Morning. We need a petrol-engined fixed-wing survey drone for the small mapping firms our dealers look after. They photograph quarries, farmland and pipeline routes, and they want to refuel and go again instead of waiting for chargers. We'd build about 200 a year. Dealers do the repairs with hand tools, so one broken area mustn't write off the whole aircraft.

It carries 1 kg of survey kit, camera and autopilot together. The camera is fixed: 620 g, body 112 x 64 x 42 mm, a 35 mm lens 58 mm across that stands out 48 mm, and a 1/4-20 socket in its base. It looks straight down, and the pictures must stay free of engine shake and exhaust oil. Cruise is 20 m/s for half an hour. Fuelled and loaded it must stay under 9 kg, climb at 5 m/s over trees, and take 4 g in gusts and steep turns. Customers fly from mown grass strips, so I want it to stall below 12 m/s, and the propeller must still clear 50 mm of grass when the nose dips on a bump.

It travels in an estate car or a small van. Nothing may be longer than 2 m when packed, and the span has to stay under 2.5 m for the sheds people use. One person should be able to rig it at the strip with one small hand tool. Last thing, and it isn't negotiable: if the radio link drops or the onboard supply dies, the engine has to stop by itself, even if the autopilot has hung. How you build it and who makes what is up to you.

## Design

**1. What the brief means in loads and area**

I size for the full 9 kg, or 88 N.
- Stall: at 12 m/s, with an assumed maximum lift coefficient of 1.3, the wing needs 2 × 88 / (1.225 × 12² × 1.3) = 0.77 m².
- Manoeuvre: 4 g is 353 N of lift.
- Control loads: I take 30 m/s as the fastest dive, a pressure of 0.55 kPa.
- Landing: I take 3 g on the main wheels.

**2. Tractor engine, camera at the balance point**

A pusher would keep exhaust behind the lens. But an 18-inch propeller then needs tail booms more than 457 mm apart, and two booms to build and repair. I put the engine in front and one boom behind.

The camera sits 100 mm behind the leading edge. The intended balance point is about 110 mm back, so changing the camera hardly alters trim. The tank lies just ahead, its middle 185 mm forward of balance. A full 0.35 kg moves the balance by only 8 mm.

**3. A wing that packs**

A 300 mm chord would need 2.57 m of span for 0.77 m², which is over the limit. A 385 mm chord at 2.27 m gives about 0.85 m². One piece of that span won't pack within 2 m, so there are two panels on a carbon tube, 25 × 22 × 800 mm.

- Tube: lift is 160 N/m over the 1.03 m outside the fuselage, so the root moment is 160 × 1.03² / 2 = 85 N m. The tube's section modulus is 614 mm³, which gives 138 MPa.
- Spar: beyond the fourth rib the spruce caps work alone. They are 10 × 6 mm and 58 mm apart over their outer faces. There 39 N m gives 14 MPa.
- The fourth rib hands about 260 N to the tube's sleeve through glue. I count that joint as the wing's weak spot.

Two beech dowels set each panel's angle, and a nylon thumb screw inside the cabin holds it. The aileron's plug mates as the panel slides home.

**4. Engine and fuel**

With a lift-to-drag ratio of 7, level flight takes 250 W and a 5 m/s climb takes 440 W more. At 50% propeller efficiency that is 1.4 kW. A 30 cc two-stroke of 2.6 kW leaves room for heat and altitude. An 18 × 8 propeller at 8,500 rpm has a pitch speed of 8,500 / 60 × 0.203 = 29 m/s, well above cruise.

The engine stands on four turned stand-offs, bolted to a 9 mm plywood firewall that closes a varnished box. The wood round the tank is coated too, and the floor has three drains. The tank touches only foam.

**5. Keeping the picture clean**

Four gel dampers of 2 N/mm carry about 0.7 kg: √(8,000 / 0.7) / 2π = 17 Hz, below a 30 Hz idle. The floor opening is 70 mm, under a glass window. A rubber deflector throws the exhaust out about 90 mm below the floor and 100 mm left of centre.

**6. Standing on grass**

The wheels are 95 mm at the main legs and 90 mm at the nose, in tricycle layout. With the nose fork on its stop the propeller clears the ground by 66 mm. Legs 20 mm shorter would leave 46 mm and fail.

- Nose fork: a trailing link with a 12 N/mm tension spring. It starts to move at 35 N on the wheel and stops at about 100 N.
- Nose strut: 7075 aluminium. A 100 N rearward knock at the axle, 207 mm below the 10 mm stem, gives 216 MPa.
- Main legs: one bow of 4 mm 7075 plate. At 3 g each wheel brings 132 N. With a 259 mm lever and the 51 mm of plate width that two bolt holes leave, that is 250 MPa, about half of yield.

There are no wheel brakes, so the propeller could pull the aircraft into whoever starts it. At 2.6 kW an 18-inch propeller, with a disc of 0.164 m², can pull at most ∛(2 × 1.225 × 0.164 × 2,600²) = 140 N standing still. So each aircraft is to come with a ground restraint, not in the model yet: a 4.5 m strap of 25 mm webbing and a steel stake that screws into the turf by hand.
- Fitting: the stake stands 2 m behind the main legs, about 1 m behind the tail. Before the start, the strap goes from it round the front of both legs, close under the floor, and back to a hook on the stake.
- Full throttle: the propeller pulls about 115 mm above the strap. That tips the nose down with 16 N m, against 25 N m from the weight, so the tail stays down.
- Letting go: with the engine back at idle, the pilot unhooks one end at the stake and draws the strap clear.

The stake's hold in soft ground is still to be tested.

**7. Torque at the controls**

I assume a hinge-moment coefficient of 0.3.

| Control | Needs | Servo gives at stall |
|---|---|---|
| Aileron, 1,020 × 50 mm | 0.4 N m | 1.03 × 30/20 = 1.5 N m |
| Elevator half, rudder | 0.3 N m each | 1.5 N m |
| Nose wheel, parked on tarmac | 27 N × 0.7 grip × 37 mm trail = 0.7 N m | 0.71 × 22/20 = 0.78 N m |

A servo holds only about a third of its stall torque for long, which still covers the air loads. Steering is tight when parked, so the pilot steers while rolling. Each elevator half has its own servo, so one failure leaves the other half working. Seven servos at 1.3 A stall draw 9.1 A from a 10 A regulator.

**8. An engine stop that trusts nobody**

Ignition has its own battery and switch. A separate board feeds it only while long pulses keep arriving straight from the receiver. A broken lead or a dead flight battery ends the pulses. So does a lost link, if the receiver's failsafe is set to end them and not to hold the last. But if only the servos' 6 V regulator dies, the engine runs on without controls: the board must watch that supply too. Its circuit is still to be drawn. The autopilot passes the receiver its power, but has no part in that signal. The ignition box stays in the cowl, over 600 mm from the receiver.

**9. Making 200 a year**

- Fuselage, ribs and tail: laser-cut birch plywood with tabs and large windows. A moulded shell needs large tools and is harder for a dealer to patch. Plywood needs no moulds, and its tabs locate the parts for gluing.
- Spars and longerons: sawn spruce. The cleats and blocks under bolts are beech.
- Covering: iron-on polyester film, with 0.6 mm plywood at the wing's nose and root.
- Cowl: rotationally moulded nylon, 1.5 mm thick, with draft at top and bottom. It is trimmed on a router.
- Spinner: a spun aluminium cone. Its skirt stands in a groove of the turned backplate, whose lip stops it from spreading at speed.
- Bought: engine, silencer, propeller, wheels, tank, servos, hinges, ball links and the electronics, except the servo board and the ignition cut-off board, which are our own.

**10. Leads and hoses**

The tail leads run through slots in barred formers, clear of the edges. The feed hose passes the firewall in a grommet, and the ignition lead passes the front former in another. Feed, fill and vent hoses are clipped at every spigot.

**Assembly**
1. Tab formers and trays into one cabin side, then close with the other. Add floor and film.
2. Fit nose leg, front servos and tank, then the engine box, engine and main gear.
3. Build the boom with its tail, and bolt it on with four M4 screws.
4. Fit electronics and camera, then cowl, propeller and spinner.
5. Build each wing panel on its lower spar cap, cover it and hang its aileron. Slide on the wings, tighten the thumb screws and close the hatches.
6. Check balance, throws, engine stop and radio range.

**Service**
- Three hatches open with one hex key.
- The tank comes out through the cabin, once the camera and the electronics in its way are out and its stop is unscrewed.
- A broken boom, wing panel or main gear bow unbolts and is replaced alone.

**Check against the brief**

| Target | Verdict |
|---|---|
| 1 kg of kit, given camera | Camera 620 g + autopilot, GPS, radios and power module 155 g = 775 g; whether the full 1 kg fits depends on the next line |
| Under 9 kg | To be weighed. Aircraft of its class suggest 7.4 kg dry and 7.8 kg fuelled; birch plywood could bring this one close to 9 kg. Before release the parts' masses must be added up, and the tail's 9 mm plywood lightened if they pass it |
| Span under 2.5 m | Met, 2.27 m |
| Packed length under 2 m | Met, 1.81 m |
| One person, one small tool | Met: a hex key for the hatch, thumb screws by hand |
| Clears 50 mm of grass | 66 mm at the fork's stop, before tyre squash. 10 mm of squash at the nose would use up the margin: to be measured, and a firmer tyre or longer legs fitted if it's more |
| Stall below 12 m/s | 10.6 m/s calculated at 7.8 kg, 11.4 m/s at 9 kg; to be tested |
| 20 m/s, 5 m/s climb | To be tested |
| Half an hour | To be tested: about 0.42 l usable allows 0.84 l/h |
| Refuel and go again | Three flights on paper: 22 Wh at an assumed 12 W lasts 1.8 h, the ignition's 11 Wh at 4 W longer. Then the packs are swapped or charged |
| 4 g | Caps hold on paper, 14 MPa against about 35 MPa for spruce in compression; the tube's 138 MPa needs its maker's limit; rib joints to be tested under load |
| Steady, clean pictures | To be tested |
| Engine stops by itself | Not for a dead servo regulator until the board watches it. Otherwise to be tested; the ignition should be cut within about 0.2 s of the last long pulse |
| Repair by area | Met for boom, wings and main gear; a crushed cabin side or engine box is glued in, a bench job whose repair with hand tools has to be worked out |

design.py (build123d, millimetres) builds the pieces and their assembly, and ends with product, the parts list, where each made piece names the folder of its shop programs. Its other words: bodies: what moves as one, the first standing still; joins: how the copies of a body hold; joints: a tree, each at 0 in the pose drawn; holds_by: the pair that keeps a setting, or hand, or load; stops: copies that meet at the end of a range; loops: pins that close a linkage; rolls: how it runs on the floor; springs: their two ends; cables: drawn only; order: each copy with the way it comes from, and how far; show: about six seconds of the product at work; along: threaded on before the wire is fixed; in_place: wound, tied or threaded where it sits; yearly: how many are made in a year; spec: the ratings, loads, sizes and flows of such a product; drives: what moves each axis; tools: tool points with their payload. Part 1 of 4:

FILE: design.py
"""Gasoline fixed-wing survey drone. Aircraft frame: x forward from the wing's leading edge, y to the left, z up."""
import functools
import math
from collections import namedtuple

from build123d import *


def tan(angle):
    return math.tan(math.radians(angle))


def sin(angle):
    return math.sin(math.radians(angle))


def cos(angle):
    return math.cos(math.radians(angle))


SIDES = (1, -1)  # left, right
BASE = (Align.CENTER, Align.CENTER, Align.MIN)
TOP = (Align.CENTER, Align.CENTER, Align.MAX)

PLY, THIN_PLY, HATCH_T, DECK_T, SKIN_T = 3, 2, 1.5, 1, 0.6
FILM, TOP_FILM = 0.1, 0.175
PLAY, GLUE = 0.2, 0.05
TAB, TAB_LEAD = 16, 1

# Fuselage
HALF = 76
NOSE_X, KNEE_X, SEAM_X = 245, -335, -685
BELLY, KEEL_SLOPE = 230, 5
CABIN_TAPER, BOOM_TAPER, KNEE_R = 3, 5, 40
CREST, CREST_FRONT, CREST_REAR, BACK_X = 456, -88, -205, -305
FRONT_SLOPE, CREST_SLOPE, BACK_SLOPE = 11.5, 10, 4.75
BACK_Z = CREST - (CREST_REAR - BACK_X) * tan(CREST_SLOPE)
CROWN = [(BACK_X, BACK_Z), (CREST_REAR, CREST, 700), (CREST_FRONT, CREST, 300), (NOSE_X, CREST - (NOSE_X - CREST_FRONT) * tan(FRONT_SLOPE))]
SEAM_HALF = HALF - (KNEE_X - SEAM_X) * tan(CABIN_TAPER)
PLAN = [(NOSE_X, HALF), (KNEE_X, HALF, KNEE_R), (SEAM_X, SEAM_HALF)]
EAR = (8, 32)  # the sides reach past the front former and close its mortises
SIDE_PLAN = [(NOSE_X + EAR[0], HALF), *PLAN[1:]]
KEEL = [(SEAM_X, BELLY + (KNEE_X - SEAM_X) * tan(KEEL_SLOPE)), (KNEE_X, BELLY, KNEE_R), (NOSE_X, BELLY)]
HATCH_JOINTS, HATCH_GAP = (194, -45, BACK_X, SEAM_X), 0.5
HATCH_SCREWS = ((-26, 54), (-291, 61), (-670, 44))
HATCH_SLOPES = (-FRONT_SLOPE, CREST_SLOPE, BACK_SLOPE)
TONGUE_W, TONGUE_REACH = 60, 10
LONGERON = 6
HATCH_RIB, HATCH_RIBS = (3, 8), ((186, -8, 50), (-52, -274, 50), (-332, -652, 40))  # section; front end, rear end and half spacing under each hatch
DRAINS, DRAIN_D = (165, 105, -12), 4  # at the rear of each bay that fuel can reach
# Formers: rear face, thickness
FORMERS = {"front": (239, 6), "neck": (157, PLY), "tank": (97, PLY), "wing": (-20, PLY), "gear": (-208, PLY), "cabin": (-325, PLY), "radio": (-505, PLY),
           "joint": (SEAM_X, PLY), "boom": (SEAM_X - PLY, PLY), "middle": (-830, THIN_PLY), "tail": (-965, THIN_PLY)}
CABIN_FORMERS = ("front", "neck", "tank", "wing", "gear", "cabin", "radio", "joint")
BOOM_FORMERS = ("boom", "middle", "tail")
# Trays: front end, rear end, underside, thickness
TRAYS = {"nose": (239, 160, 271, PLY), "battery": (157, 4, 345, PLY), "camera": (-20, -205, 250, PLY), "gear": (-208, -322, BELLY, 6),
         "autopilot": (-208, -322, 296, PLY), "radio": (-325, -502, 295, PLY), "gps": (-579, -607, 390, PLY)}
BOOM_BOLTS, CORNER_BLOCK = [(y, z) for y in (46, -46) for z in (282, 384)], (11, 16, 26)  # block: along, across, high
SWITCH_AT, SWITCH_HOLES, SWITCH_OPENING = {1: (22, 385), -1: (181, 350)}, 22, (15, 10)  # ignition on the right; flight supply on the left
FUEL_DOTS = ((190, 243), (31, 249))
COWL_SCREWS = ((224, 367), (229, 242))
COWL_BLOCK, DECK_BLOCK, DECK_SCREW = 9, 16, (216, 65)
TAIL_LEADS_Z, LEAD_SLOT, LEAD_BAR = 350, (34, 8), 18  # for the leads of the three tail servos

# Wing: a 15% cambered section of arcs and flats, on the inside of the skin
WING_Z, DIHEDRAL, ROOT_Y = 413, 1.5, HALF + FILM
CHORD, AILERON_X, AILERON_Z, HINGE_GAP = 385, -335, 6, 0.75
SPAR_X, CAP_W, CAP_H, WING_TOP, WING_BOTTOM = -120, 10, 6, 43, -15
REAR_X, REAR_SPAR = AILERON_X + HINGE_GAP, 8
UPPER = [(REAR_X, 15), (-215, WING_TOP, 750), (SPAR_X, WING_TOP)]
NOSE = [(SPAR_X, WING_TOP), (-78, WING_TOP, 220), (-17, 24, 75), (0, 9, 12), (0, -5, 10), (-27, WING_BOTTOM, 105), (SPAR_X, WING_BOTTOM)]
LOWER_SLOPE, LOWER_KNEE = 3.5, -140
LOWER = [(SPAR_X, WING_BOTTOM), (LOWER_KNEE, WING_BOTTOM, 40), (REAR_X, WING_BOTTOM + (LOWER_KNEE - REAR_X) * tan(LOWER_SLOPE))]
TIP_Y, TIP_SLANT, TIP_T = 1016, 45, 1.5
ROOT_T, RIB_T, RIB_PITCH, RIB_COUNT, WEB_T = 4, 2, 81, 12, 1.5
RIB_YS = [ROOT_T + 0.2 + k * RIB_PITCH for k in range(1, RIB_COUNT + 1)]
SHEETING_Y = RIB_YS[1]
TUBE_X, TUBE_Z, TUBE_D, TUBE_LENGTH, SLEEVE_D, SLEEVE_BORE = -100, 17, 25, 800, 28, 25.2
SLEEVE_LENGTH, PLUG_T = 331, 6
WING_PINS, PIN_D, PIN_LENGTH, ROOT_PAD_D = ((-45, 6), (-280, 8)), 8, 23, 22
PIN_REACH, PIN_NOSE = (15, 12), 2  # the front dowel finds its hole first
THUMB_AT, LEAD_AT, ROOT_PLUG_D, ROOT_PLUG_TAIL = (-165, 15), (-225, 13), 14, 6
AILERON_LENGTH, AILERON_MID, AILERON_DROOP, WEDGE = 1020, 512, 5, 9
AILERON_SET = 10
AILERON_CHORD = CHORD + AILERON_X
AILERON_BEVEL, AILERON_SPAR, AILERON_EDGE = 6, 11, 36
AILERON_HINGES, HINGE_BLOCK = (-452, -210, 0, 210, 452), (14, 16, 9)  # block: along the peg, wide, high
AILERON_RIBS = [(AILERON_LENGTH - PLY) * (k / 11 - 0.5) for k in range(12)]
AILERON_HORN_Y, AILERON_SERVO_X = 251, -212

# Tail
TAIL_X, TAIL_T, ROUND = -1191, 9, 4
TAPER_X, TAPER = -6, 2.5  # from there behind the hinge, both faces of the elevators and the rudder slope to a thin trailing edge
POST_X, POST_DEPTH = TAIL_X + HINGE_GAP, 12
STAB_Z, STAB_HALF, STAB_NOSE, STAB_ROOT, STAB_TIP = 381, 420, -1002, 30, -1089
SADDLE_Z, FIN_FOOT = STAB_Z - TAIL_T / 2 - GLUE, STAB_Z + TAIL_T / 2
FIN_TOP, FIN_NOSE, FIN_TIP, FIN_TABS, FIN_TAB = 647, -944, -1092, (-1040, -1150), 40
ELEVATOR = [(-HINGE_GAP, 10), (-HINGE_GAP, STAB_HALF), (-55, STAB_HALF), (-75, 54)]
RUDDER = [(-HINGE_GAP, 302), (-HINGE_GAP, FIN_TOP), (-62, FIN_TOP), (-85, 309)]
ELEVATOR_HINGES, RUDDER_HINGES = (75, 225, 375), (345, 420, 520, 620)
ELEVATOR_HORN_Y = 40.5
TAIL_SERVO_X, TAIL_SERVO_Z = -1070, {1: 333, -1: 356}
RUDDER_SERVO_AT, RUDDER_HORN_Z = (-1007, 331), 317  # on the left, ahead of the elevator's servo
PEG_D, PEG_DEPTH, PEG_PAD, LEAST_WINDOW = 4.5, 23, (26, 10), 50  # hinge points, and the wood left round them in the tail
HORN_REACH, HORN_T, HORN_TAB = 30, 2, (-13, -30)

# Standard servo: opening 41 x 20.5, holes 48 x 10, spline 6
SERVO_OPENING, SERVO_HOLES, SERVO_SHAFT, SERVO_DEPTH, EAR_T = (41, 20.5), (48, 10), 10, 27, 2.5
LEAD_NOTCH = 5  # under the ears
ARM, ARM_TOP, BALL_RISE, LINK_LENGTH = 20, 17.5, 5.5, 20
PILOT_22, PILOT_29 = 1.6, 2.1
THROTTLE_SERVO, STEERING_SERVO = (198, 44), (198, -42)
LONG_ROD, SHORT_ROD, RUDDER_ROD, ROD_THREAD, ROD_WIRE = 100, 38, 162, 14, 2.7

# Landing gear
MAIN_X, AXLE_Z, MAIN_D, NOSE_D, HUB_W = -254, 50, 95, 90, 28
BOW_X, BOW_T, BOW_W, BOW_FOOT_W, BOW_HALF, BOW_KNEE, BOW_R = -243, 4, 60, 32, 287, 70, 28
BOW = [(BOW_HALF, AXLE_Z - 15), (BOW_HALF, BOW_KNEE, BOW_R), (HALF, BELLY - HATCH_T, BOW_R), (-HALF, BELLY - HATCH_T, BOW_R), (-BOW_HALF, BOW_KNEE, BOW_R), (-BOW_HALF, AXLE_Z - 15)]
GEAR_BOLTS = [(BOW_X + x, y) for x in (15, -15) for y in (45, -45)]
AXLE_D, AXLE_LENGTH, AXLE_STUD, AXLE_HOLE, FLANGE_D, FLANGE_T, FLANGE_FLATS, COLLAR_D, COLLAR_W = 5, 39, 13, 6.4, 12, 3, 10, 12, 6
COLLAR_AT, COLLAR_BORE = FLANGE_T + HUB_W + 0.6 + COLLAR_W / 2, 5.1
STEM_X, STRUT_TOP, PIVOT_Z, ANCHOR_Z = 255, 233, 83, 193
# The stem, inside the fuselage, bears a 100 N knock on the wheel at under half of its yield
STRUT_D, STRUT_FLATS, STRUT_TAIL, FLATS_HIGH, STEM_D, STEM_LENGTH, STEM_FLAT, STEM_FLAT_W = 12, 10, 7, 20, 10, 60, 4.2, 5
BLOCK_W, BLOCK_DEPTH, BLOCK_H = 36, 20, 52
BLOCK_SCREWS = [(y, z) for y in (12, -12) for z in (8, 28)]
TILLER, TILLER_T, TILLER_BOSS, TILLER_Z = 22, 6, 9, STRUT_TOP + BLOCK_H + 0.3
TILLER_SCREW_Z = TILLER_Z + TILLER_T / 2
FORK_ANGLE, FORK_TRAVEL, FORK_LONG, FORK_SHORT, FORK_W, FORK_T, STOP_R, STOP_PIN = 57, 25, 68, 33, 12, 2, 11, 3
FORK_NARROW, FORK_WIDE, BUSH_D = STRUT_FLATS / 2 + 0.2, HUB_W / 2 + 0.5, 5
FORK = [(-FORK_SHORT - FORK_W, FORK_NARROW), (13, FORK_NARROW, 4), (26, FORK_WIDE, 2), (FORK_LONG + FORK_W, FORK_WIDE)]
# 12 N/mm: the fork starts to move at 35 N on the wheel and meets its stop at 100 N, four times the standing load
SPRING_D, SPRING_WIRE, SPRING_FREE, SPRING_COILS, EYE_R, EYE_WIRE = 12, 2.3, 83, 26, 4.5, 3.5
SPRING_X, SPRING_Z = STEM_X + FORK_SHORT * cos(FORK_ANGLE), PIVOT_Z + FORK_SHORT * sin(FORK_ANGLE) - (BUSH_D + SPRING_WIRE) / 2
SPRING_LENGTH = ANCHOR_Z + (EYE_WIRE + SPRING_WIRE) / 2 - SPRING_Z

# Engine, in its own frame: x along the crankshaft from the face of the propeller hub
HUB_X, THRUST_Z, OFF_THRUST, BLADE_ANGLE = 452, 297, 2, 30
FIREWALL_X, FIREWALL_T, STANDOFF, STANDOFF_D, STANDOFF_FOOT, LUG_T = -170, 9, 64, 10, (18, 4), 6
ENGINE_BOLTS = [(y, z) for y in (35, -35) for z in (27, -27)]  # mount of a 30 cc single: four M5 on 70 x 54
BOX_HALF, BOX_HIGH, BOX_TAB, BOX_T = 45, 40, 36, 4
CLEAT, CLEAT_BOLTS, CLEAT_SCREWS = (12, 14, 76), (22, -22), (9, -9)  # along, across, high; heights from the middle
SHELF_X, IGNITION_X, ROD_HOLE, GROMMET_D, GROMMET_AT = -124, -150, (23, 5.5, 10), 8, (-16, 360)
CYLINDER_X, PORT_Z, THROTTLE_X, THROTTLE_ARM = -79, -56, -134, 15
CHOKE_X, CHOKE_TRAVEL, CHOKE_GUIDE, CHOKE_ROD, CHOKE_GRIP = -144, 70, (-157.5, -26, -34), 80, 16
NEEDLES, NEEDLE_Z, NEEDLE_HOLE = (-121, -127), -8, (330, 293, 12)  # mixture needles, and the hole in the cowl's left wall
SPINNER_D, SPINNER_T, SPINNER_LENGTH, BACKPLATE_T, LIP_TOP, PROP_SEAT, PROP_HUB = 70, 2, 77, 2, 6, 9, 18
# The cone's skirt is turned down and stands in a groove of the backplate, whose lip holds it in at speed
LIP_BORE, SKIRT_D, SKIRT_GROOVE, SKIRT_LEAD, SKIRT_TOP = 68, 67.95, 3.5, 0.3, LIP_TOP + 0.2
SPINNER = [(SPINNER_D / 2, BACKPLATE_T), (SPINNER_D / 2, 35, 80), (4.5, SPINNER_LENGTH, 3), (2.15, SPINNER_LENGTH)]
BLADE_SLOT, BLADE_SLOT_TOP, BLADE_SLOT_R = 30, 30, 10
PROP_PITCH = 8 * 25.4
BLADE = [(15, 22, 15), (34, 24, 12), (60, 34, 8), (100, 43, 6), (150, 41, 4.5), (195, 31, 3), (218, 21, 2), (228.5, 10, 1.2)]  # radius, chord, thickness
COWL_REAR, COWL_FRONT, COWL_T, COWL_DRAFT, COWL_PLAY = 197, 448, 1.5, 3, 0.08
COWL_HALF = ROOT_Y + HATCH_T + COWL_PLAY + COWL_T
# x, half width, bottom, shoulder, rise from there to the crown, radius at the shoulder, radius at the bottom; what lies past COWL_REAR and COWL_FRONT is trimmed off
COWL = [(180, COWL_HALF, 224, 412.5, 8, 16, 8), (197, COWL_HALF, 224, 409, 8, 16, 8), (214, COWL_HALF, 224, 405.5, 8, 16, 8), (231, COWL_HALF, 224, 402, 8, 16, 8), (248, COWL_HALF, 224, 398.5, 8, 16, 8),
        (272, 80, 222, 392, 9, 20, 10), (302, 79, 219, 383, 10, 27, 15), (335, 77, 216, 375, 10, 32, 20), (368, 72.5, 219, 367, 9, 35, 28), (396, 65, 228, 358, 8, 37, 38), (418, 56, 239, 349, 7, 38, 42),
        (436, 45, 251, 340, 5, 37, 39), (450, 34, 263, 331, 3, 31, 31), (460, 25, 273, 323, 2, 22, 22)]
# The cheeks are hollowed between a crease, which rises to the spinner, and the chin's lip. Each outline is a round-nosed wedge:
# its height and half width at CHEEK_X, the angle at which it rises, the angle at which it narrows, the radius of its nose
CHEEK_X, CHEEK_REACH = 370, (-60, 260, 130)  # the hollowing body: aft, forward and to each side
CHEEKS = [(214, 80, 15, 28, 66), (225, 71, 17, 28, 58), (237, 67.5, 19, 26, 50), (255, 67.5, 23, 22, 35), (273, 68, 27, 18, 20), (284, 71, 30, 16, 15), (293, 80, 31, 16, 15)]
COWL_NOTCH, COWL_EXIT = (221, 259), (408, 39, 32, 244)  # the opening round the cylinder: front end, half width, radius, top
COWL_BAY = (356, 54, 10)  # it widens round the silencer: front end, half width, radius
COWL_SLOT = (427, 60, 27, 8, 328)  # a bow above the spinner: its middle, radius, angle to each side, width, bottom

# Tank, payload and electronics
TANK_X, TANK_Z, TANK_D, TANK_LENGTH, NECK_D = 152, 305, 66, 154, 30
TANK_COLLAR, NECK_FOAM = (74, 63, 10), (56, 27, 6)  # outside, hole, thickness
TANK_STOP, TANK_STOP_Y, TANK_FOAM, HOSE_D, HOSE_GRIP = (136, 30), 62, 20, 5, 7
CAMERA_X, CAMERA_HOLE, WINDOW, BRACKET_T = -100, 70, (80, 2), 2
BOBBIN_D, BOBBIN_H, SEAT_H = 12, 18, 15  # 2 N/mm each: the camera rides at 17 Hz, under the engine's idle of 30 Hz
BRACKET_Z = TRAYS["camera"][2] + PLY + BOBBIN_H
CAMERA_BODY, CAMERA_Z = (64, 112, 42), BRACKET_Z + BRACKET_T + SEAT_H
SOCKET_Z, SOCKET_DEPTH, TRIPOD_WASHER = CAMERA_Z + CAMERA_BODY[2] / 2, 5.5, 1.6  # ISO 1222: the screw stands 4.4 out
BRACKET = [(CAMERA_X - 34, BRACKET_Z), (CAMERA_X + CAMERA_BODY[0] / 2 + BRACKET_T, BRACKET_Z, 4), (CAMERA_X + CAMERA_BODY[0] / 2 + BRACKET_T, SOCKET_Z + 14)]
BOBBINS = [(CAMERA_X + x, y) for x in (22, -25) for y in (47, -47)]
PAD, PAD_T = (25, 45), 3
PACK_W, PACK_H, PACKS = 35, 18, ((27, 0), (127, 28))  # flight pack, ignition pack
STRAP_W = 20
SERVO_BOARD, SERVO_BOARD_AT = (84, 48), (-273, 38)
CUTOFF_BOARD, CUTOFF_BOARD_AT = (72, 36), (112, -44)
BOARD_T, BOARD_R, BOARD_EDGE, SPACER_H = 1.6, 2, 4, 5
AUTOPILOT_AT, RECEIVER_AT, GPS_AT, TELEMETRY_AT, REGULATOR_AT, POWER_AT = (-265, -36), (-372, -48), (-593, 0), (-372, 48), (-42, 30), (-42, -35)
SERVO_HEADERS, SIGNAL_SOCKET, SUPPLY_SOCKET = [(x, 7.5) for x in range(-24, 25, 8)], (0, -15), (0, 18)
KILL_SOCKET, BATTERY_SOCKET, IGNITION_SOCKET, PLUG_H, HEADER_FLOOR = (-31, 0), (29.5, -4.5), (28, 5), 13, 0.8
AUTOPILOT_SOCKETS = [(x, y) for y in (-14, 14) for x in (-24, -8, 8, 24)]

Leg = namedtuple("Leg", "start end centre radius turn")
Linkage = namedtuple("Linkage", "name servo arm near far")


def legs(corners):
    """The flats and bends of a path through corners (u, v, radius)."""
    out, here = [], tuple(corners[0][:2])
    for before, corner, after in zip(corners, corners[1:], corners[2:]):
        p, radius = Vector(*corner[:2]), corner[2]
        a, b = (p - Vector(*before[:2])).normalized(), (Vector(*after[:2]) - p).normalized()
        turn = math.degrees(math.atan2(a.cross(b).Z, a.dot(b)))
        start, end = p - a * radius * tan(abs(turn) / 2), p + b * radius * tan(abs(turn) / 2)
        centre = start + Vector(-a.Y, a.X) * math.copysign(radius, turn)
        out += [Leg(here, (start.X, start.Y), None, 0, 0), Leg((start.X, start.Y), (end.X, end.Y), (centre.X, centre.Y), radius, turn)]
        here = (end.X, end.Y)
    return out + [Leg(here, tuple(corners[-1][:2]), None, 0, 0)]


def beside(corners, d=0):
    """The edges of that path, d to its left."""
    out = []
    for leg in legs(corners):
        a, b = Vector(*leg.start), Vector(*leg.end)
        if leg.centre:
            centre, r = Vector(*leg.centre), leg.radius - d * math.copysign(1, leg.turn)
            out.append(Edge.make_three_point_arc(*(centre + (p - centre).normalized() * r for p in (a, (a + b) / 2, b))))
        else:
            left = Vector(0, 0, 1).cross((b - a).normalized()) * d
            out.append(Edge.make_line(a + left, b + left))
    return out


def strip(corners, t):
    """The section of a bent sheet that lies to the left of the path."""
    a, b = beside(corners), beside(corners, t)
    return Face(Wire([*a, Edge.make_line(a[-1] @ 1, b[-1] @ 1), *b, Edge.make_line(b[0] @ 0, a[0] @ 0)]))


def height(corners, u):
    """Where the path passes u."""
    leg = next(g for g in legs(corners) if min(g.start[0], g.end[0]) - 1e-6 <= u <= max(g.start[0], g.end[0]) + 1e-6)
    if leg.centre:
        return leg.centre[1] + math.copysign(math.sqrt(leg.radius ** 2 - (u - leg.centre[0]) ** 2), leg.start[1] - leg.centre[1])
    return leg.start[1] + (leg.end[1] - leg.start[1]) * (u - leg.start[0]) / (leg.end[0] - leg.start[0])


def stretch(corners, start, end):
    """The part of a path between two places on its flats."""
    return [(start, height(corners, start)), *(c for c in corners[1:-1] if min(start, end) < c[0] < max(start, end)), (end, height(corners, end))]


def crown(x):
    """Top edge of the fuselage sides."""
    return height(CROWN, x) if x >= BACK_X else BACK_Z - (BACK_X - x) * tan(BACK_SLOPE)


def keel(x):
    """Bottom edge of the fuselage sides."""
    return BELLY + max(0, KNEE_X - x) * tan(KEEL_SLOPE)


def beam(x):
    """Half the width over the fuselage sides."""
    return HALF - max(0, KNEE_X - x) * tan(CABIN_TAPER) if x >= SEAM_X else SEAM_HALF - (SEAM_X - x) * tan(BOOM_TAPER)


def inside(x):
    return beam(x) - (PLY if x >= SEAM_X else THIN_PLY) - 0.01


def wedge(x):
    """Half the aileron's thickness at x from its hinge."""
    return 0.9 + (AILERON_CHORD + x) * tan(WEDGE)


def taper(x):
    """Half the thickness of an elevator or the rudder at x from its hinge."""
    return TAIL_T / 2 + (x - TAPER_X) * tan(TAPER)


def rounded(points, r):
    face = Face(Wire.make_polygon([Vector(*p) for p in points]))
    return face.fillet_2d(r, face.vertices())


def inset(points, amounts):
    """A convex outline, counter-clockwise, with each side moved in."""
    corners, out = [Vector(*p) for p in points], []
    for k, p in enumerate(corners):
        a, b = (p - corners[k - 1]).normalized(), (corners[(k + 1) % len(corners)] - p).normalized()
        q = p + (b * amounts[k - 1] - a * amounts[k]) / a.cross(b).Z
        out.append((q.X, q.Y))
    return out


def holes(points, d, mode=Mode.SUBTRACT):
    with Locations(*points):
        Circle(d / 2, mode=mode)


def slots(points, w, h, mode=Mode.SUBTRACT, rotation=0):
    with Locations(*points):
        Rectangle(w, h, rotation=rotation, mode=mode)


def tabs(points, reach, rotation=0):
    """A tab at each end of a bar, with tapered tips that find their slots."""
    end = [(reach - TAB_LEAD, -TAB / 2), (reach, TAB_LEAD - TAB / 2), (reach, TAB / 2 - TAB_LEAD), (reach - TAB_LEAD, TAB / 2)]
    with Locations(*points):
        Polygon(*[(s * u, s * v) for s in SIDES for u, v in end], rotation=rotation, align=None)


def window(u0, u1, v0, v1, r=8):
    add(rounded([(u0, v0), (u1, v0), (u1, v1), (u0, v1)], r), mode=Mode.SUBTRACT)


def truss(a0, a1, b0, b1, bays, web, r=4):
    """Triangular windows between the rails a0-a1 and b0-b1, which leave diagonal webs."""
    rails = [(Vector(*b0), Vector(*b1)), (Vector(*a0), Vector(*a1))]
    nodes = [rails[k % 2][0] + (rails[k % 2][1] - rails[k % 2][0]) * min(max(k - 1, 0) / bays, 1) for k in range(bays + 3)]
    for a, b, c in zip(nodes, nodes[1:], nodes[2:]):
        corners = [(p.X, p.Y) for p in ((a, b, c) if (b - a).cross(c - a).Z > 0 else (a, c, b))]
        add(rounded(inset(corners, [web / 2] * 3), r), mode=Mode.SUBTRACT)


def grid(size, centre=(0, 0)):
    return [(centre[0] + i * size[0] / 2, centre[1] + j * size[1] / 2) for i in (1, -1) for j in (1, -1)]


def servo_opening(centre, pilot=PILOT_22, mode=Mode.SUBTRACT):
    """A notch at each end lets the lead pass with the case."""
    slots([centre], *SERVO_OPENING, mode)
    holes([(centre[0] + s * SERVO_OPENING[0] / 2, centre[1]) for s in SIDES], LEAD_NOTCH, mode)
    holes(grid(SERVO_HOLES, centre), pilot, mode)


def board_holes(size, centre=(0, 0)):
    return grid((size[0] - 2 * BOARD_EDGE, size[1] - 2 * BOARD_EDGE), centre)


def bore(start, way, d, depth, mode=Mode.SUBTRACT):
    """A cylinder from start along way."""
    add(Solid.make_cylinder(d / 2, depth, Plane(start, z_dir=way)), mode=mode)


def block(xs, ys, zs, mode=Mode.ADD):
    add(Solid.make_box(*(abs(b - a) for a, b in (xs, ys, zs)), Plane((min(xs), min(ys), min(zs)))), mode=mode)


def mirrored(part):
    with BuildPart() as other:
        add(part.mirror(Plane.XZ))
    return other.part


def along_z(place):
    return Plane(place).z_dir


# Frames
ACROSS = Plane.YZ.location  # a former's sketch: u to the left, v up
UPRIGHT = Rot(90, 0, 0)  # a rib's sketch: u forward, v up
FLIP = Rot(180, 0, 0)
FORK_PLACE = Pos(STEM_X, 0, PIVOT_Z) * Rot(0, 180 - FORK_ANGLE, 0)
NOSE_AXLE = (FORK_PLACE * Pos(FORK_LONG, 0, 0)).position
WHEELBASE = NOSE_AXLE - Vector(MAIN_X, 0, AXLE_Z)
GROUND_ANGLE = math.degrees(math.asin((NOSE_D - MAIN_D) / 2 / WHEELBASE.length) - math.atan2(WHEELBASE.Z, WHEELBASE.X))
PARK = Pos(MAIN_X, 0, MAIN_D / 2) * Rot(0, -GROUND_ANGLE, 0) * Pos(-MAIN_X, 0, -AXLE_Z)
ENGINE = Pos(HUB_X, 0, THRUST_Z) * Rot(0, 0, -OFF_THRUST) * Rot(0, OFF_THRUST, 0)  # down and right thrust
SHAFT = ENGINE * Rot(-BLADE_ANGLE, 0, 0) * Rot(0, 90, 0)


def wing(side):
    return Pos(0, side * ROOT_Y, WING_Z) * Rot(side * DIHEDRAL, 0, 0)


def droop(side):
    return Rot(0, -AILERON_DROOP - side * AILERON_SET, 0)


def aileron(side):
    """On the hinge line at mid span; the right aileron is the left one turned over."""
    return wing(side) * Pos(AILERON_X, side * AILERON_MID, AILERON_Z) * droop(side) * Rot(90 - side * 90, 0, 0)


def elevator(side):
    return Pos(TAIL_X, 0, STAB_Z) * Rot(90 - side * 90, 0, 0)


def outward(side, x, y, z):
    """z points out of that side of the aircraft."""
    return Pos(x, side * y, z) * Rot(-90 * side, 0, 0)


def sloped(x, z, angle):
    return Pos(x, 0, z) * Rot(0, -angle, 0)


def boom_side(side, depth):
    """Mid plane of a sheet that lies depth inside a boom side's outer face: u forward from the seam, v up."""
    return Pos(SEAM_X, side * SEAM_HALF, 0) * Rot(0, 0, side * BOOM_TAPER) * Pos(0, -side * depth, 0) * UPRIGHT


def boom_u(x):
    return (x - SEAM_X) / cos(BOOM_TAPER)


def hatch_screw(k, side=0):
    x, y = HATCH_SCREWS[k]
    return sloped(x, crown(x), HATCH_SLOPES[k]) * Pos(0, side * y, 0)


def deck_screw(side):
    x, y = DECK_SCREW
    return sloped(x, crown(x), -FRONT_SLOPE) * Pos(0, side * y, 0)


def hatch_front(k):
    x = HATCH_JOINTS[k] - HATCH_GAP
    return sloped(x, crown(x), (-FRONT_SLOPE, -FRONT_SLOPE, BACK_SLOPE)[k])


def on_tray(name, at):
    return Pos(*at, TRAYS[name][2] + TRAYS[name][3])


def aileron_servo(side):
    place = Pos(AILERON_SERVO_X, side * (AILERON_HORN_Y + HORN_T / 2 + BALL_RISE + ARM), height(LOWER, AILERON_SERVO_X))
    return place * Rot(0, 180 + LOWER_SLOPE, 0) * Pos(0, 0, FILM)


def tail_servo(side, x, z):
    return Pos(x, side * beam(x), z) * Rot(0, 0, side * BOOM_TAPER) * Rot(-90 * side, 0, 0) * Rot(0, 0, 180) * Pos(0, 0, FILM)


def linkage(name, servo, turn, far):
    arm = servo * Rot(0, 0, turn)
    return Linkage(name, servo, arm, arm * Pos(ARM, 0, ARM_TOP + BALL_RISE), far)


def toward(ball, other):
    """A ball link on ball, with its shank toward the other."""
    x, z = (other.position - ball.position).normalized(), along_z(ball)
    return Plane(ball.position, x_dir=x, z_dir=z - x * z.dot(x)).location


def rod_place(link):
    return Pos((link.far.position - link.near.position) / 2) * toward(link.near, link.far) * Rot(0, 90, 0)


AILERON_HORNS = [wing(s) * Pos(AILERON_X, s * AILERON_HORN_Y, AILERON_Z) * droop(s) for s in SIDES]
ELEVATOR_HORNS = [Pos(TAIL_X, s * ELEVATOR_HORN_Y, STAB_Z) for s in SIDES]
RUDDER_HORN = Pos(TAIL_X, 0, RUDDER_HORN_Z)
THROTTLE = ENGINE * outward(1, THROTTLE_X, 17.5, 0) * Rot(0, 0, 180)
CHOKE = ENGINE * outward(-1, CHOKE_X, 17.5, 0) * Rot(0, 0, 90 + CHOKE_TRAVEL / 2)  # open; pushing its rod up shuts it
CHOKE_BALL = CHOKE * Pos(0, THROTTLE_ARM, 3 + BALL_RISE)
LINKAGES = [
    *(linkage(f"{n} aileron", wing(s) * aileron_servo(s), -90 * s - AILERON_SET * HORN_REACH / ARM, h * outward(s, 0, HORN_T / 2 + BALL_RISE, -HORN_REACH)) for n, s, h in zip(("left", "right"), SIDES, AILERON_HORNS)),
    *(linkage(f"{n} elevator", tail_servo(s, TAIL_SERVO_X, TAIL_SERVO_Z[s]), 90, h * outward(s, 0, HORN_T / 2 + BALL_RISE, -HORN_REACH)) for n, s, h in zip(("left", "right"), SIDES, ELEVATOR_HORNS)),
    linkage("throttle", on_tray("nose", THROTTLE_SERVO) * Rot(0, 0, 180), 90, THROTTLE * Pos(0, THROTTLE_ARM, 3 + BALL_RISE)),
    linkage("steering", on_tray("nose", STEERING_SERVO) * Rot(0, 0, 180), -90, Pos(STEM_X, -TILLER, TILLER_Z + TILLER_T + BALL_RISE)),
    linkage("rudder", tail_servo(1, *RUDDER_SERVO_AT), -90, RUDDER_HORN * Pos(0, HORN_REACH, -HORN_T / 2 - BALL_RISE) * FLIP),
]
HORNED, LEVERED = (0, 1, 2, 3, 6), (4, 5)  # the linkages that are bolted through a horn, and those that are screwed into a lever
SERVOS = [link.servo for link in LINKAGES]
ENDS = [*(end for link in LINKAGES for end in ((link.near, link.far), (link.far, link.near))), (CHOKE_BALL, ENGINE * Pos(*CHOKE_GUIDE))]
BALLS, ROD_ENDS = [ball for ball, _ in ENDS], [toward(*end) for end in ENDS]
CHOKE_END = ROD_ENDS[-1]


# Fuselage
def former_tabs(name):
    """Heights of a former's tabs."""
    x, _ = FORMERS[name]
    return {"tank": (255, 320), "gear": (274,)}.get(name) or [round(keel(x) + (crown(x) - keel(x)) * f) for f in (0.3, 0.8)]


def tray_tabs(name):
    front, rear, _, _ = TRAYS[name]
    return [rear + (front - rear) * f for f in ((0.5,) if name == "gps" else (0.25, 0.75))]


def former_outline(name, top=None):
    """Between floor, sides and deck, with tabs into the sides."""
    x, t = FORMERS[name]
    top = top or min(crown(x), crown(x + t))
    slots([(0, (keel(x) + top) / 2)], 2 * inside(x), top - keel(x), Mode.ADD)
    tabs([(0, z) for z in former_tabs(name)], beam(x) - 0.3)
    if name in ("middle", "tail"):
        slots([(s * inside(x), z) for s in SIDES for z in (keel(x), top)], 2 * LONGERON + 0.4, 2 * LONGERON + 0.8)
    if name == "radio":
        slots([(s * inside(x), top) for s in SIDES], 2 * LONGERON + 0.4, 2 * (PLY + LONGERON) + 0.6)
    if name in ("neck", "radio"):
        slots([(s * HATCH_RIBS[0 if name == "neck" else 2][2], top) for s in SIDES], HATCH_RIB[0] + 2, 2 * HATCH_RIB[1] + 2)
    return inside(x), keel(x), top


def tray_outline(name):
    front, rear, _, _ = TRAYS[name]
    xs = [rear, *[KNEE_X - 2] * (rear < KNEE_X < front), front]
    Polygon(*[(x, -inside(x - 2)) for x in xs], *[(x, inside(x - 2)) for x in xs[::-1]], align=None)
    for x in tray_tabs(name):
        tabs([(x, 0)], beam(x - TAB / 2) - 0.3, 90)
    return front, rear


def on_front_former(y, z):
    """How far along the crankshaft a line of the engine box meets the front former."""
    return (NOSE_X - (ENGINE * Pos(0, y, z)).position.X) / Plane(ENGINE).x_dir.X


def cleat_place(side):
    """In the corner outside a box side; the right cleat is the left one turned over and round."""
    corner = (ENGINE * Pos(on_front_former(side * (BOX_HALF + BOX_T), 0), side * (BOX_HALF + BOX_T), 0)).position
    return Pos(corner + Vector(CLEAT[0] / 2, side * CLEAT[1] / 2 - CLEAT[0] / 2 * tan(OFF_THRUST), 0))


CLEAT_FIXINGS = [cleat_place(s) * Pos(0, 0, z) for s in SIDES for z in CLEAT_BOLTS]
CLEAT_PILOTS = [cleat_place(s) * Rot(0, 0, -OFF_THRUST) * outward(-s, 0, CLEAT[1] / 2, z) for s in SIDES for z in CLEAT_SCREWS]


def barred_former(name, rail, top_rail=None):
    """A bar across it carries the tail servos' leads."""
    with BuildPart() as part:
        with BuildSketch():
            half, bottom, top = former_outline(name)
            window(-half + rail, half - rail, bottom + rail, TAIL_LEADS_Z - LEAD_BAR / 2, 12)
            window(-half + rail, half - rail, TAIL_LEADS_Z + LEAD_BAR / 2, top - (top_rail or rail), 6)
            with Locations((0, TAIL_LEADS_Z)):
                SlotOverall(*LEAD_SLOT, mode=Mode.SUBTRACT)
        extrude(amount=FORMERS[name][1])
    return part.part


def make_front_former():
    """It shuts the cabin off from the cowl: its one window opens into the closed engine box."""
    with BuildPart() as part:
        with BuildSketch():
            former_outline("front")
            window(-31, 36, 281, 332)
            for s in SIDES:
                y = s * (BOX_HALF + BOX_T / 2)
                tab = (ENGINE * Pos(on_front_former(y, 0) - 3, y, 0)).position
                slots([(tab.Y, tab.Z)], BOX_T + 0.5, BOX_TAB + 0.4)
            holes([(y, STRUT_TOP + z) for y, z in BLOCK_SCREWS], 4.5)
            holes([(p.position.Y, p.position.Z) for p in CLEAT_FIXINGS], BLIND_NUTS[4][2])
            holes([GROMMET_AT], GROMMET_D)
        extrude(amount=FORMERS["front"][1])
    return part.part


def make_neck_former():
    with BuildPart() as part:
        with BuildSketch():
            half, bottom, top = former_outline("neck")
            holes([(0, TANK_Z)], NECK_D + 6)
            window(-half + 12, half - 12, 352, top - 17)
            window(-half + 12, half - 12, bottom + 10, 264)
            for s in SIDES:
                window(s * 36, s * (half - 10), 280, 338)
        extrude(amount=PLY)
    return part.part


def make_tank_former():
    with BuildPart() as part:
        with BuildSketch():
            half, bottom, top = former_outline("tank", TRAYS["battery"][2])
            holes([(0, TANK_Z)], TANK_COLLAR[0])
            window(-half + 12, half - 12, bottom + 10, 260)
            for s in SIDES:
                window(s * 45, s * (half - 9), 272, top - 10)
        extrude(amount=PLY)
    return part.part


def make_wing_former():
    with BuildPart() as part:
        with BuildSketch():
            half, bottom, top = former_outline("wing", crown(FORMERS["wing"][0] + PLY) - PLY - 1.2)
            window(-half + 18, half - 18, 262, top - 20, 12)
            window(-half + 14, half - 14, bottom + 6, 247, 5)
            holes([(s * TANK_STOP_Y, TANK_Z) for s in SIDES], BLIND_NUTS[3][2])
        extrude(amount=PLY)
    return part.part


def make_gear_former():
    with BuildPart() as part:
        with BuildSketch():
            half, bottom, top = former_outline("gear", sum(TRAYS["autopilot"][2:]))
            window(-half + 14, half - 14, 258, top - 12)
        extrude(amount=PLY)
    return part.part


def make_cabin_former():
    with BuildPart() as part:
        with BuildSketch():
            half, bottom, top = former_outline("cabin")
            window(-half + 13, half - 13, bottom + 13, top - 16, 14)
            slots([(0, top)], TONGUE_W + 4, 2 * (THIN_PLY + 1))
        extrude(amount=PLY)
    return part.part


def make_radio_former():
    return barred_former("radio", 11, 17)


def joint_former(name):
    """The two formers that are bolted face to face at the seam."""
    with BuildPart() as part:
        with BuildSketch():
            half, bottom, top = former_outline(name)
            side, low, high = half - 10, bottom + 11, top - 11
            add(rounded([(s * y, z) for s in SIDES for y, z in ((18, low), (side, low + 34), (side, high - 36), (20, high))[::s]], 8), mode=Mode.SUBTRACT)
            holes(BOOM_BOLTS, 4.5)
        extrude(amount=FORMERS[name][1])
    return part.part


def make_joint_former():
    return joint_former("joint")


def make_boom_former():
    return joint_former("boom")


def corner_section(name):
    """Round a boom bolt, from the former's face along the tapering side; x points away from the seam."""
    (length, width, _), way = CORNER_BLOCK, 1 if name == "cabin" else -1
    near, far = (inside(SEAM_X + way * (PLY + u)) - BOOM_BOLTS[0][0] for u in (0, length))
    return [(0, -width / 2), (length, -width / 2), (length, far), (0, near)]


def corner_block(name, hole):  # glued to side and former, it takes a boom bolt's pull into the side
    with BuildPart() as part:
        with BuildSketch():
            Polygon(*corner_section(name), align=None)
        extrude(amount=CORNER_BLOCK[2] / 2, both=True)
        bore((0, 0, 0), (1, 0, 0), hole, CORNER_BLOCK[0])
    return part.part


def make_cabin_corner_block():
    return corner_block("cabin", 4.5)


def make_boom_corner_block():
    return corner_block("boom", BLIND_NUTS[4][2])


def make_middle_former():
    return barred_former("middle", 11)


def make_tail_former():
    return barred_former("tail", 10)


def make_nose_tray():
    with BuildPart() as part:
        with BuildSketch():
            front, rear = tray_outline("nose")
            for x, y in (THROTTLE_SERVO, STEERING_SERVO):
                servo_opening((x + SERVO_SHAFT, y))
            window(rear + 10, front - 12, -20, 22)
        extrude(amount=PLY)
    return part.part


def strap_slots(places):
    slots([(x + s * (PACK_W / 2 + 1.5), y) for x, y in places for s in SIDES], 3, STRAP_W + 2)


def make_battery_tray():
    with BuildPart() as part:
        with BuildSketch():
            tray_outline("battery")
            strap_slots(PACKS)
            for s in SIDES:
                window(PACKS[0][0] - 14, PACKS[0][0] + 14, s * 32, s * 63, 6)
            window(56, 90, -16, 63, 6)
            holes(board_holes(CUTOFF_BOARD, CUTOFF_BOARD_AT), BLIND_NUTS[3][2])
        extrude(amount=PLY)
    return part.part


def make_camera_deck():
    with BuildPart() as part:
        with BuildSketch():
            front, rear = tray_outline("camera")
            holes([(CAMERA_X, 0)], CAMERA_HOLE)
            holes(BOBBINS, BLIND_NUTS[3][2])
            window(rear + 9, CAMERA_X - 44, -60, 60)
        extrude(amount=PLY)
    return part.part


def make_gear_plate():
    with BuildPart() as part:
        with BuildSketch():
            front, rear = tray_outline("gear")
            holes(GEAR_BOLTS, BLIND_NUTS[4][2])
            window(rear + 10, BOW_X - BOW_W / 2 - 2, -58, 58)
            window(BOW_X - 18, BOW_X + 22, -28, 28)
        extrude(amount=TRAYS["gear"][3])
    return part.part


def make_autopilot_tray():
    with BuildPart() as part:
        with BuildSketch():
            front, rear = tray_outline("autopilot")
            holes(board_holes(SERVO_BOARD, SERVO_BOARD_AT), BLIND_NUTS[3][2])
            window(SERVO_BOARD_AT[0] - 28, SERVO_BOARD_AT[0] + 28, 16, 60)
            window(rear + 12, front - 12, -7, 7, 6)
        extrude(amount=PLY)
    return part.part


def make_radio_tray():
    with BuildPart() as part:
        with BuildSketch():
            front, rear = tray_outline("radio")
            window(rear + 10, -408, -54, 54)
            window(-342, front - 7, -58, 58, 4)
        extrude(amount=PLY)
    return part.part


def make_gps_tray():
    with BuildPart() as part:
        with BuildSketch():
            front, rear = tray_outline("gps")
            for s in SIDES:
                window(rear + 6, front - 6, s * 27, s * 50, 5)
        extrude(amount=PLY)
    return part.part


def wing_root_holes(z, sleeve, pin, thumb):
    holes([(TUBE_X, z + TUBE_Z)], sleeve)
    holes([(x, z + v) for x, v in WING_PINS], pin)
    holes([(THUMB_AT[0], z + THUMB_AT[1])], thumb)
    holes([(LEAD_AT[0], z + LEAD_AT[1])], ROOT_PLUG_D + 2 * GLUE)


def side_outline(side, pilot):
    top, (x, z) = beside(CROWN), SWITCH_AT[side]
    below = [top[-1] @ 1, *((u, keel(u)) for u in (NOSE_X, KNEE_X, SEAM_X)), (SEAM_X, crown(SEAM_X)), top[0] @ 0]
    add(Face(Wire([*top, *(Edge.make_line(a, b) for a, b in zip(below, below[1:]))])))
    slots([(x, z)], *SWITCH_OPENING)
    holes([(x + s * SWITCH_HOLES / 2, z) for s in SIDES], pilot)


@functools.cache
def cabin_side(side):
    """Drawn on the left."""
    with BuildPart() as part:
        extrude(strip(SIDE_PLAN, PLY), CREST + 10, dir=(0, 0, 1))
        with BuildSketch(Plane.XZ):
            side_outline(side, PILOT_22)
            with Locations(*[(NOSE_X, z) for z in former_tabs("front")]):
                RectangleRounded(2 * EAR[0], EAR[1], 4)
            for name in CABIN_FORMERS:
                x, t = FORMERS[name]
                slots([(x + t / 2, z) for z in former_tabs(name)], t + PLAY + 0.3 * (x < KNEE_X), TAB + PLAY)
            for (x, _), angle in zip(HATCH_SCREWS, HATCH_SLOPES):
                slots([(x, crown(x))], TAB + 2 * PLAY, 2 * PLY + PLAY, rotation=angle)
            wing_root_holes(WING_Z, SLEEVE_D + 0.1, PIN_D + 0.1, 6.6)
            if side < 0:
                holes(FUEL_DOTS, 6 + 2 * GLUE)
            holes(COWL_SCREWS, PILOT_29)
            window(109, 148, 243, 336)
            truss((90, 338), (-10, 338), (90, 257), (-10, 257), 1, 8)
            rear = SWITCH_AT[1][0] + 23 if side > 0 else -7
            add(rounded([(rear, 358), (147, 358), (147, crown(147) - 13), (rear, crown(rear) - (13 if side > 0 else 24))], 8), mode=Mode.SUBTRACT)
            truss((-27, 394), (-198, 394), (-27, 260), (-198, 260), 2, 9)
            truss((-215, 394), (-315, 394), (-215, 306), (-315, 306), 1, 8)
            window(-311, -219, 250, 287)
            truss((-342, crown(-342) - 8), (-495, crown(-495) - 8), (-342, 304), (-495, 304), 2, 8)
            add(rounded([(-346, keel(-346) + 12), (-346, 285), (-491, 285), (-491, keel(-491) + 12)], 8), mode=Mode.SUBTRACT)
            truss((-512, keel(-512) + 8), (-666, keel(-666) + 8), (-512, crown(-512) - 8), (-666, crown(-666) - 8), 2, 8)
            with Locations((GPS_AT[0], TRAYS["gps"][2] + 6)):
                RectangleRounded(2 * TAB, 24, 4)
            for name, (_, _, z, t) in TRAYS.items():
                slots([(x, z + t / 2) for x in tray_tabs(name)], TAB + 2 * PLAY, t + PLAY)
        extrude(amount=-2 * HALF, mode=Mode.INTERSECT)
    return part.part


def make_left_cabin_side():
    return cabin_side(1)


def make_right_cabin_side():
    return mirrored(cabin_side(-1))


def cabin_film(side):
    with BuildPart() as part:
        extrude(strip(PLAN[::-1], FILM), CREST + 10, dir=(0, 0, 1))
        with BuildSketch(Plane.XZ):
            side_outline(side, 2.6)
            wing_root_holes(WING_Z, SLEEVE_D + 0.2, PIN_D + 0.4, 7)
            holes(COWL_SCREWS, 3.4)
            if side < 0:
                holes(FUEL_DOTS, 6.2)
        extrude(amount=-2 * HALF, mode=Mode.INTERSECT)
    return part.part


def make_left_cabin_film():
    return cabin_film(1)


def make_right_cabin_film():
    return mirrored(cabin_film(-1))


def make_wing_doubler():
    with BuildPart() as part:
        with BuildSketch():
            add(rounded([(-26, 404), (-26, 430), (-85, 451), (-200, 448), (-296, 430), (-296, 406)], 5))
            wing_root_holes(WING_Z, SLEEVE_D + 0.1, PIN_D + 0.1, 6.6)
        extrude(amount=PLY / 2, both=True)
    return part.part


def screw_block(side, pilot):
    with BuildPart() as part:
        with BuildSketch():
            RectangleRounded(side, side, 2)
            holes([(0, 0)], pilot)
        extrude(amount=COWL_BLOCK)
    return part.part


def make_cowl_block():
    return screw_block(19, PILOT_29)


def make_deck_block():
    return screw_block(DECK_BLOCK, PILOT_22)


def make_cabin_floor():
    with BuildPart() as part:
        extrude(Plane.XZ * strip(KEEL[::-1], HATCH_T), HALF + 1, both=True)
        with BuildSketch():
            Polygon(*[(x, s * (y + FILM)) for s in SIDES for x, y, *_ in PLAN[::s]], align=None)
            holes([(CAMERA_X, 0)], CAMERA_HOLE)
            holes(GEAR_BOLTS, 4.5)
            holes([(x, 0) for x in DRAINS], DRAIN_D)
        extrude(amount=CREST, mode=Mode.INTERSECT)
    return part.part


def top_panel(front, rear, angle, t, screw=None, hole=3.4):
    """A flat panel over the sides, from its front edge back."""
    with BuildPart() as part:
        with BuildSketch():
            xs = [front, *[KNEE_X] * (rear < KNEE_X < front), rear]
            Polygon(*[((x - front) / cos(angle), s * (beam(x) + FILM)) for s in SIDES for x in xs[::s]], align=None)
            if screw:
                holes([((screw[0] - front) / cos(angle), s * screw[1]) for s in SIDES], hole)
        extrude(amount=t)
    return part.part


def make_nose_deck():
    """It comes off for the throttle and steering servos; the cowl hides its two screws."""
    return top_panel(NOSE_X - HATCH_GAP, HATCH_JOINTS[0] + HATCH_GAP, FRONT_SLOPE, HATCH_T, DECK_SCREW, 2.6)


def make_front_hatch():
    return top_panel(HATCH_JOINTS[0] - HATCH_GAP, HATCH_JOINTS[1], FRONT_SLOPE, HATCH_T, HATCH_SCREWS[0])


CENTRE_HATCH = stretch(CROWN, HATCH_JOINTS[2] + HATCH_GAP, HATCH_JOINTS[1] - HATCH_GAP)


def make_centre_hatch():
    with BuildPart() as part:
        extrude(Plane.XZ * strip(CENTRE_HATCH, HATCH_T), HALF - FILM, both=True)
        for s in SIDES:
            bore((hatch_screw(1, s) * Pos(0, 0, -1)).position, along_z(hatch_screw(1)), 3.4, 4)
    return part.part


def make_rear_hatch():
    return top_panel(HATCH_JOINTS[2] - HATCH_GAP, HATCH_JOINTS[3] + HATCH_GAP, BACK_SLOPE, HATCH_T, HATCH_SCREWS[2])


def hatch_rib_length(k):
    return round((HATCH_RIBS[k][0] - HATCH_RIBS[k][1]) / cos(HATCH_SLOPES[k]))


def stick(length, width, high):
    """From x = 0 aft, under z = 0."""
    with BuildPart() as part:
        Box(length, width, high, align=(Align.MAX, Align.CENTER, Align.MAX))
    return part.part


def make_front_hatch_rib():
    return stick(hatch_rib_length(0), *HATCH_RIB)


def make_centre_hatch_rib():
    with BuildPart() as part:
        extrude(strip(stretch(CROWN, *HATCH_RIBS[1][1::-1]), -HATCH_RIB[1]), HATCH_RIB[0] / 2, both=True)
    return part.part

def make_rear_hatch_rib():
    return stick(hatch_rib_length(2), *HATCH_RIB)


def hatch_ribs(k):
    x, _, y = HATCH_RIBS[k]
    return [Pos(0, s * y, 0) * (UPRIGHT if k == 1 else sloped(x, crown(x), HATCH_SLOPES[k])) for s in SIDES]


def make_hatch_tongue():
    with BuildPart() as part:
        with BuildSketch():
            Polygon((-14, -TONGUE_W / 2), (TONGUE_REACH - 3, -TONGUE_W / 2), (TONGUE_REACH, 6 - TONGUE_W / 2), (TONGUE_REACH, TONGUE_W / 2 - 6), (TONGUE_REACH - 3, TONGUE_W / 2), (-14, TONGUE_W / 2), align=None)
        extrude(amount=-THIN_PLY)
    return part.part


def hatch_rail(k):
    """Carries a hatch's two blind nuts; it is cut back for the next hatch's tongue."""
    x, y = HATCH_SCREWS[k]
    with BuildPart() as part:
        with BuildSketch():
            slots([(1, 0)], 24, 2 * inside(x - 11), Mode.ADD)
            slots([(0, 0)], TAB, 2 * beam(x - TAB / 2) - 0.6, Mode.ADD)
            window(-20, 0, -TONGUE_W / 2 - 2, TONGUE_W / 2 + 2, 4)
            holes([(0, s * y) for s in SIDES], BLIND_NUTS[3][2])
        extrude(amount=-PLY)
    return part.part


def make_front_rail():
    return hatch_rail(0)


def make_centre_rail():
    return hatch_rail(1)


def make_rear_rail():
    return hatch_rail(2)


def boom_outline(side, pilot):
    corners = [(SEAM_X - 0.3, keel), (SEAM_X - 0.3, crown), (STAB_NOSE + 0.5, crown), (STAB_NOSE + 0.5, None), (POST_X, None), (POST_X, keel)]
    Polygon(*[(boom_u(x), edge(x) if edge else SADDLE_Z) for x, edge in corners], align=None)
    for x, z in [(TAIL_SERVO_X, TAIL_SERVO_Z[side]), *[RUDDER_SERVO_AT] * (side > 0)]:
        servo_opening((boom_u(x) + SERVO_SHAFT, z), pilot)


def boom_panel(side):
    with BuildPart() as part:
        with BuildSketch():
            boom_outline(side, PILOT_22)
            for name in BOOM_FORMERS:
                x, t = FORMERS[name]
                slots([(boom_u(x + t / 2) - 0.1, z) for z in former_tabs(name)], t + 0.5, TAB + PLAY)
            for front, rear in ((-697, -821), (-837, -956)):
                truss(*[(boom_u(x), crown(x) - 7) for x in (front, rear)], *[(boom_u(x), keel(x) + 7) for x in (front, rear)], 2, 7)
            if side < 0:
                window(boom_u(-1016), boom_u(-975), 301, 366)
            window(boom_u(-1168), boom_u(-1102), 315, 364)
        extrude(amount=THIN_PLY / 2, both=True)
    return part.part


def boom_film(side):
    with BuildPart() as part:
        with BuildSketch():
            boom_outline(side, 2.6)
        extrude(amount=FILM / 2, both=True)
    return part.part


def make_left_boom_side():
    return boom_panel(1)


def make_right_boom_side():
    return boom_panel(-1)


def make_left_boom_film():
    return boom_film(1)


def make_right_boom_film():
    return boom_film(-1)


def make_servo_frame():
    with BuildPart() as part:
        with BuildSketch():
            RectangleRounded(62, 29, 3)
            servo_opening((0, 0))
        extrude(amount=-PLY)
    return part.part


def make_switch_frame():
    with BuildPart() as part:
        with BuildSketch():
            RectangleRounded(34, 19, 3)
            slots([(0, 0)], *SWITCH_OPENING)
            holes([(s * SWITCH_HOLES / 2, 0) for s in SIDES], PILOT_22)
        extrude(amount=-PLY)
    return part.part


def make_boom_deck():
    return top_panel(SEAM_X - 0.3, STAB_NOSE + 0.5, BACK_SLOPE, DECK_T)


def make_boom_floor():
    return top_panel(SEAM_X - 0.3, POST_X + 0.2, KEEL_SLOPE, -DECK_T)


LONGERON_X, LONGERON_LENGTHS = FORMERS["boom"][0] - 1.1, {"upper": 309, "lower": 489, "cabin": 345}


def longeron(which):
    with BuildPart() as part:
        Box(LONGERON_LENGTHS[which], LONGERON, LONGERON, align=(Align.MAX, Align.CENTER, Align.CENTER))
    return part.part


def make_upper_longeron():
    return longeron("upper")


def make_lower_longeron():
    return longeron("lower")


def make_cabin_longeron():
    return longeron("cabin")


def cabin_longeron_place(side):
    """Inside a cabin side behind the knee, under the rear hatch's beam."""
    x, slope = KNEE_X - 1.2, math.degrees(math.atan(tan(BACK_SLOPE) * cos(CABIN_TAPER)))
    return Pos(x, side * beam(x), crown(x)) * Rot(0, 0, side * CABIN_TAPER) * Rot(0, -slope, 0) * Pos(0, -side * (PLY + LONGERON / 2), -PLY - LONGERON / 2 - GLUE)


def longeron_place(side, edge, angle):
    """Inside a boom side, flush with its upper (angle > 0) or lower edge."""
    slope = math.degrees(math.atan(tan(angle) * cos(BOOM_TAPER)))
    return boom_side(side, THIN_PLY + LONGERON / 2) * Pos(boom_u(LONGERON_X), edge(LONGERON_X)) * Rot(0, 0, slope) * Pos(0, -math.copysign(LONGERON / 2, angle))


POST = [(x, s * inside(x)) for s in SIDES for x in (POST_X, POST_X + POST_DEPTH)[::s]]


def make_tail_post():
    with BuildPart() as part:
        with BuildSketch(Plane.XY.offset(SADDLE_Z)):
            Polygon(*POST, align=None)
        extrude(amount=SADDLE_Z - BELLY, dir=(0, 0, -1))
        split(bisect_by=Plane(sloped(POST_X, keel(POST_X), -KEEL_SLOPE)))
        bore((POST_X, 0, RUDDER_HINGES[0]), (1, 0, 0), PEG_D, POST_DEPTH)
    return part.part


def make_firewall():
    with BuildPart() as part:
        with BuildSketch():
            Rectangle(2 * BOX_HALF, 2 * BOX_HIGH)
            Rectangle(2 * (BOX_HALF + BOX_T), BOX_TAB)
            holes(ENGINE_BOLTS, BLIND_NUTS[5][2])
            holes([FUEL_INLET[1:]], GROMMET_D)
            holes([ROD_HOLE[:2]], ROD_HOLE[2])
            holes([CHOKE_GUIDE[1:]], PILOT_29)
        extrude(amount=-FIREWALL_T)
    return part.part


def box_side(side):
    def rear(z):
        return (max(on_front_former(side * y, z) for y in (BOX_HALF, BOX_HALF + BOX_T)), z)

    def here(place):
        p = (ENGINE.inverse() * place).position
        return p.X, p.Z

    with BuildPart() as part:
        with BuildSketch():
            Polygon(rear(-BOX_HIGH), (FIREWALL_X + 6, -BOX_HIGH), (FIREWALL_X + 6, BOX_HIGH), rear(BOX_HIGH), align=None)
            slots([(rear(0)[0], 0)], 10, BOX_TAB, Mode.ADD)
            slots([(FIREWALL_X - FIREWALL_T / 2, 0)], FIREWALL_T + PLAY, BOX_TAB + PLAY)
            holes([here(p) for p in CLEAT_PILOTS if p.position.Y * side > 0], 3.2)
            if side > 0:  # with the leg turned, the key reaches the steering arm's set screw past the cleat
                holes([here(Pos(STEM_X + 10, BOX_HALF + 9, TILLER_SCREW_Z))], 4)
        extrude(amount=BOX_T / 2, both=True)
    return part.part


def make_left_box_side():
    return box_side(1)


def make_right_box_side():
    return box_side(-1)


def box_lid(zs, front):
    half = BOX_HALF + BOX_T
    left, right = (max(on_front_former(s * half, z) for z in zs) for s in SIDES)
    Polygon((right, -half), (front, -half), (front, half), (left, half), align=None)


def make_box_roof():  # it reaches on as the ignition box's shelf, far from the radio
    with BuildPart() as part:
        with BuildSketch():
            box_lid([BOX_HIGH], SHELF_X)
            strap_slots([(IGNITION_X, 0)])
        extrude(amount=PLY)
    return part.part


def make_box_floor():  # notched round the steering block
    corner = (ENGINE.inverse() * Pos(NOSE_X + BLOCK_DEPTH, 0, THRUST_Z - BOX_HIGH)).position
    with BuildPart() as part:
        with BuildSketch():
            box_lid([-BOX_HIGH, -BOX_HIGH - PLY], FIREWALL_X)
            slots([(corner.X - BLOCK_DEPTH + 1, corner.Y - 0.4)], 2 * BLOCK_DEPTH, BLOCK_W + 1.2)
        extrude(amount=-PLY)
    return part.part


CLEAT_SECTION = [(u * CLEAT[0] / 2, v * CLEAT[1] / 2 - u * CLEAT[0] / 2 * tan(OFF_THRUST)) for u, v in ((-1, -1), (1, -1), (1, 1), (-1, 1))]


def make_box_cleat():  # glued and screwed to a box side, and bolted through the front former
    with BuildPart() as part:
        with BuildSketch():
            Polygon(*CLEAT_SECTION, align=None)
        extrude(amount=CLEAT[2] / 2, both=True)
        for z in CLEAT_BOLTS:
            bore((-CLEAT[0], 0, z), (1, 0, 0), 4.5, 2 * CLEAT[0])
        across = Vector(sin(OFF_THRUST), cos(OFF_THRUST))
        for z in CLEAT_SCREWS:
            bore(Vector(0, 0, z) - across * CLEAT[1], across, PILOT_29, 2 * CLEAT[1])
    return part.part
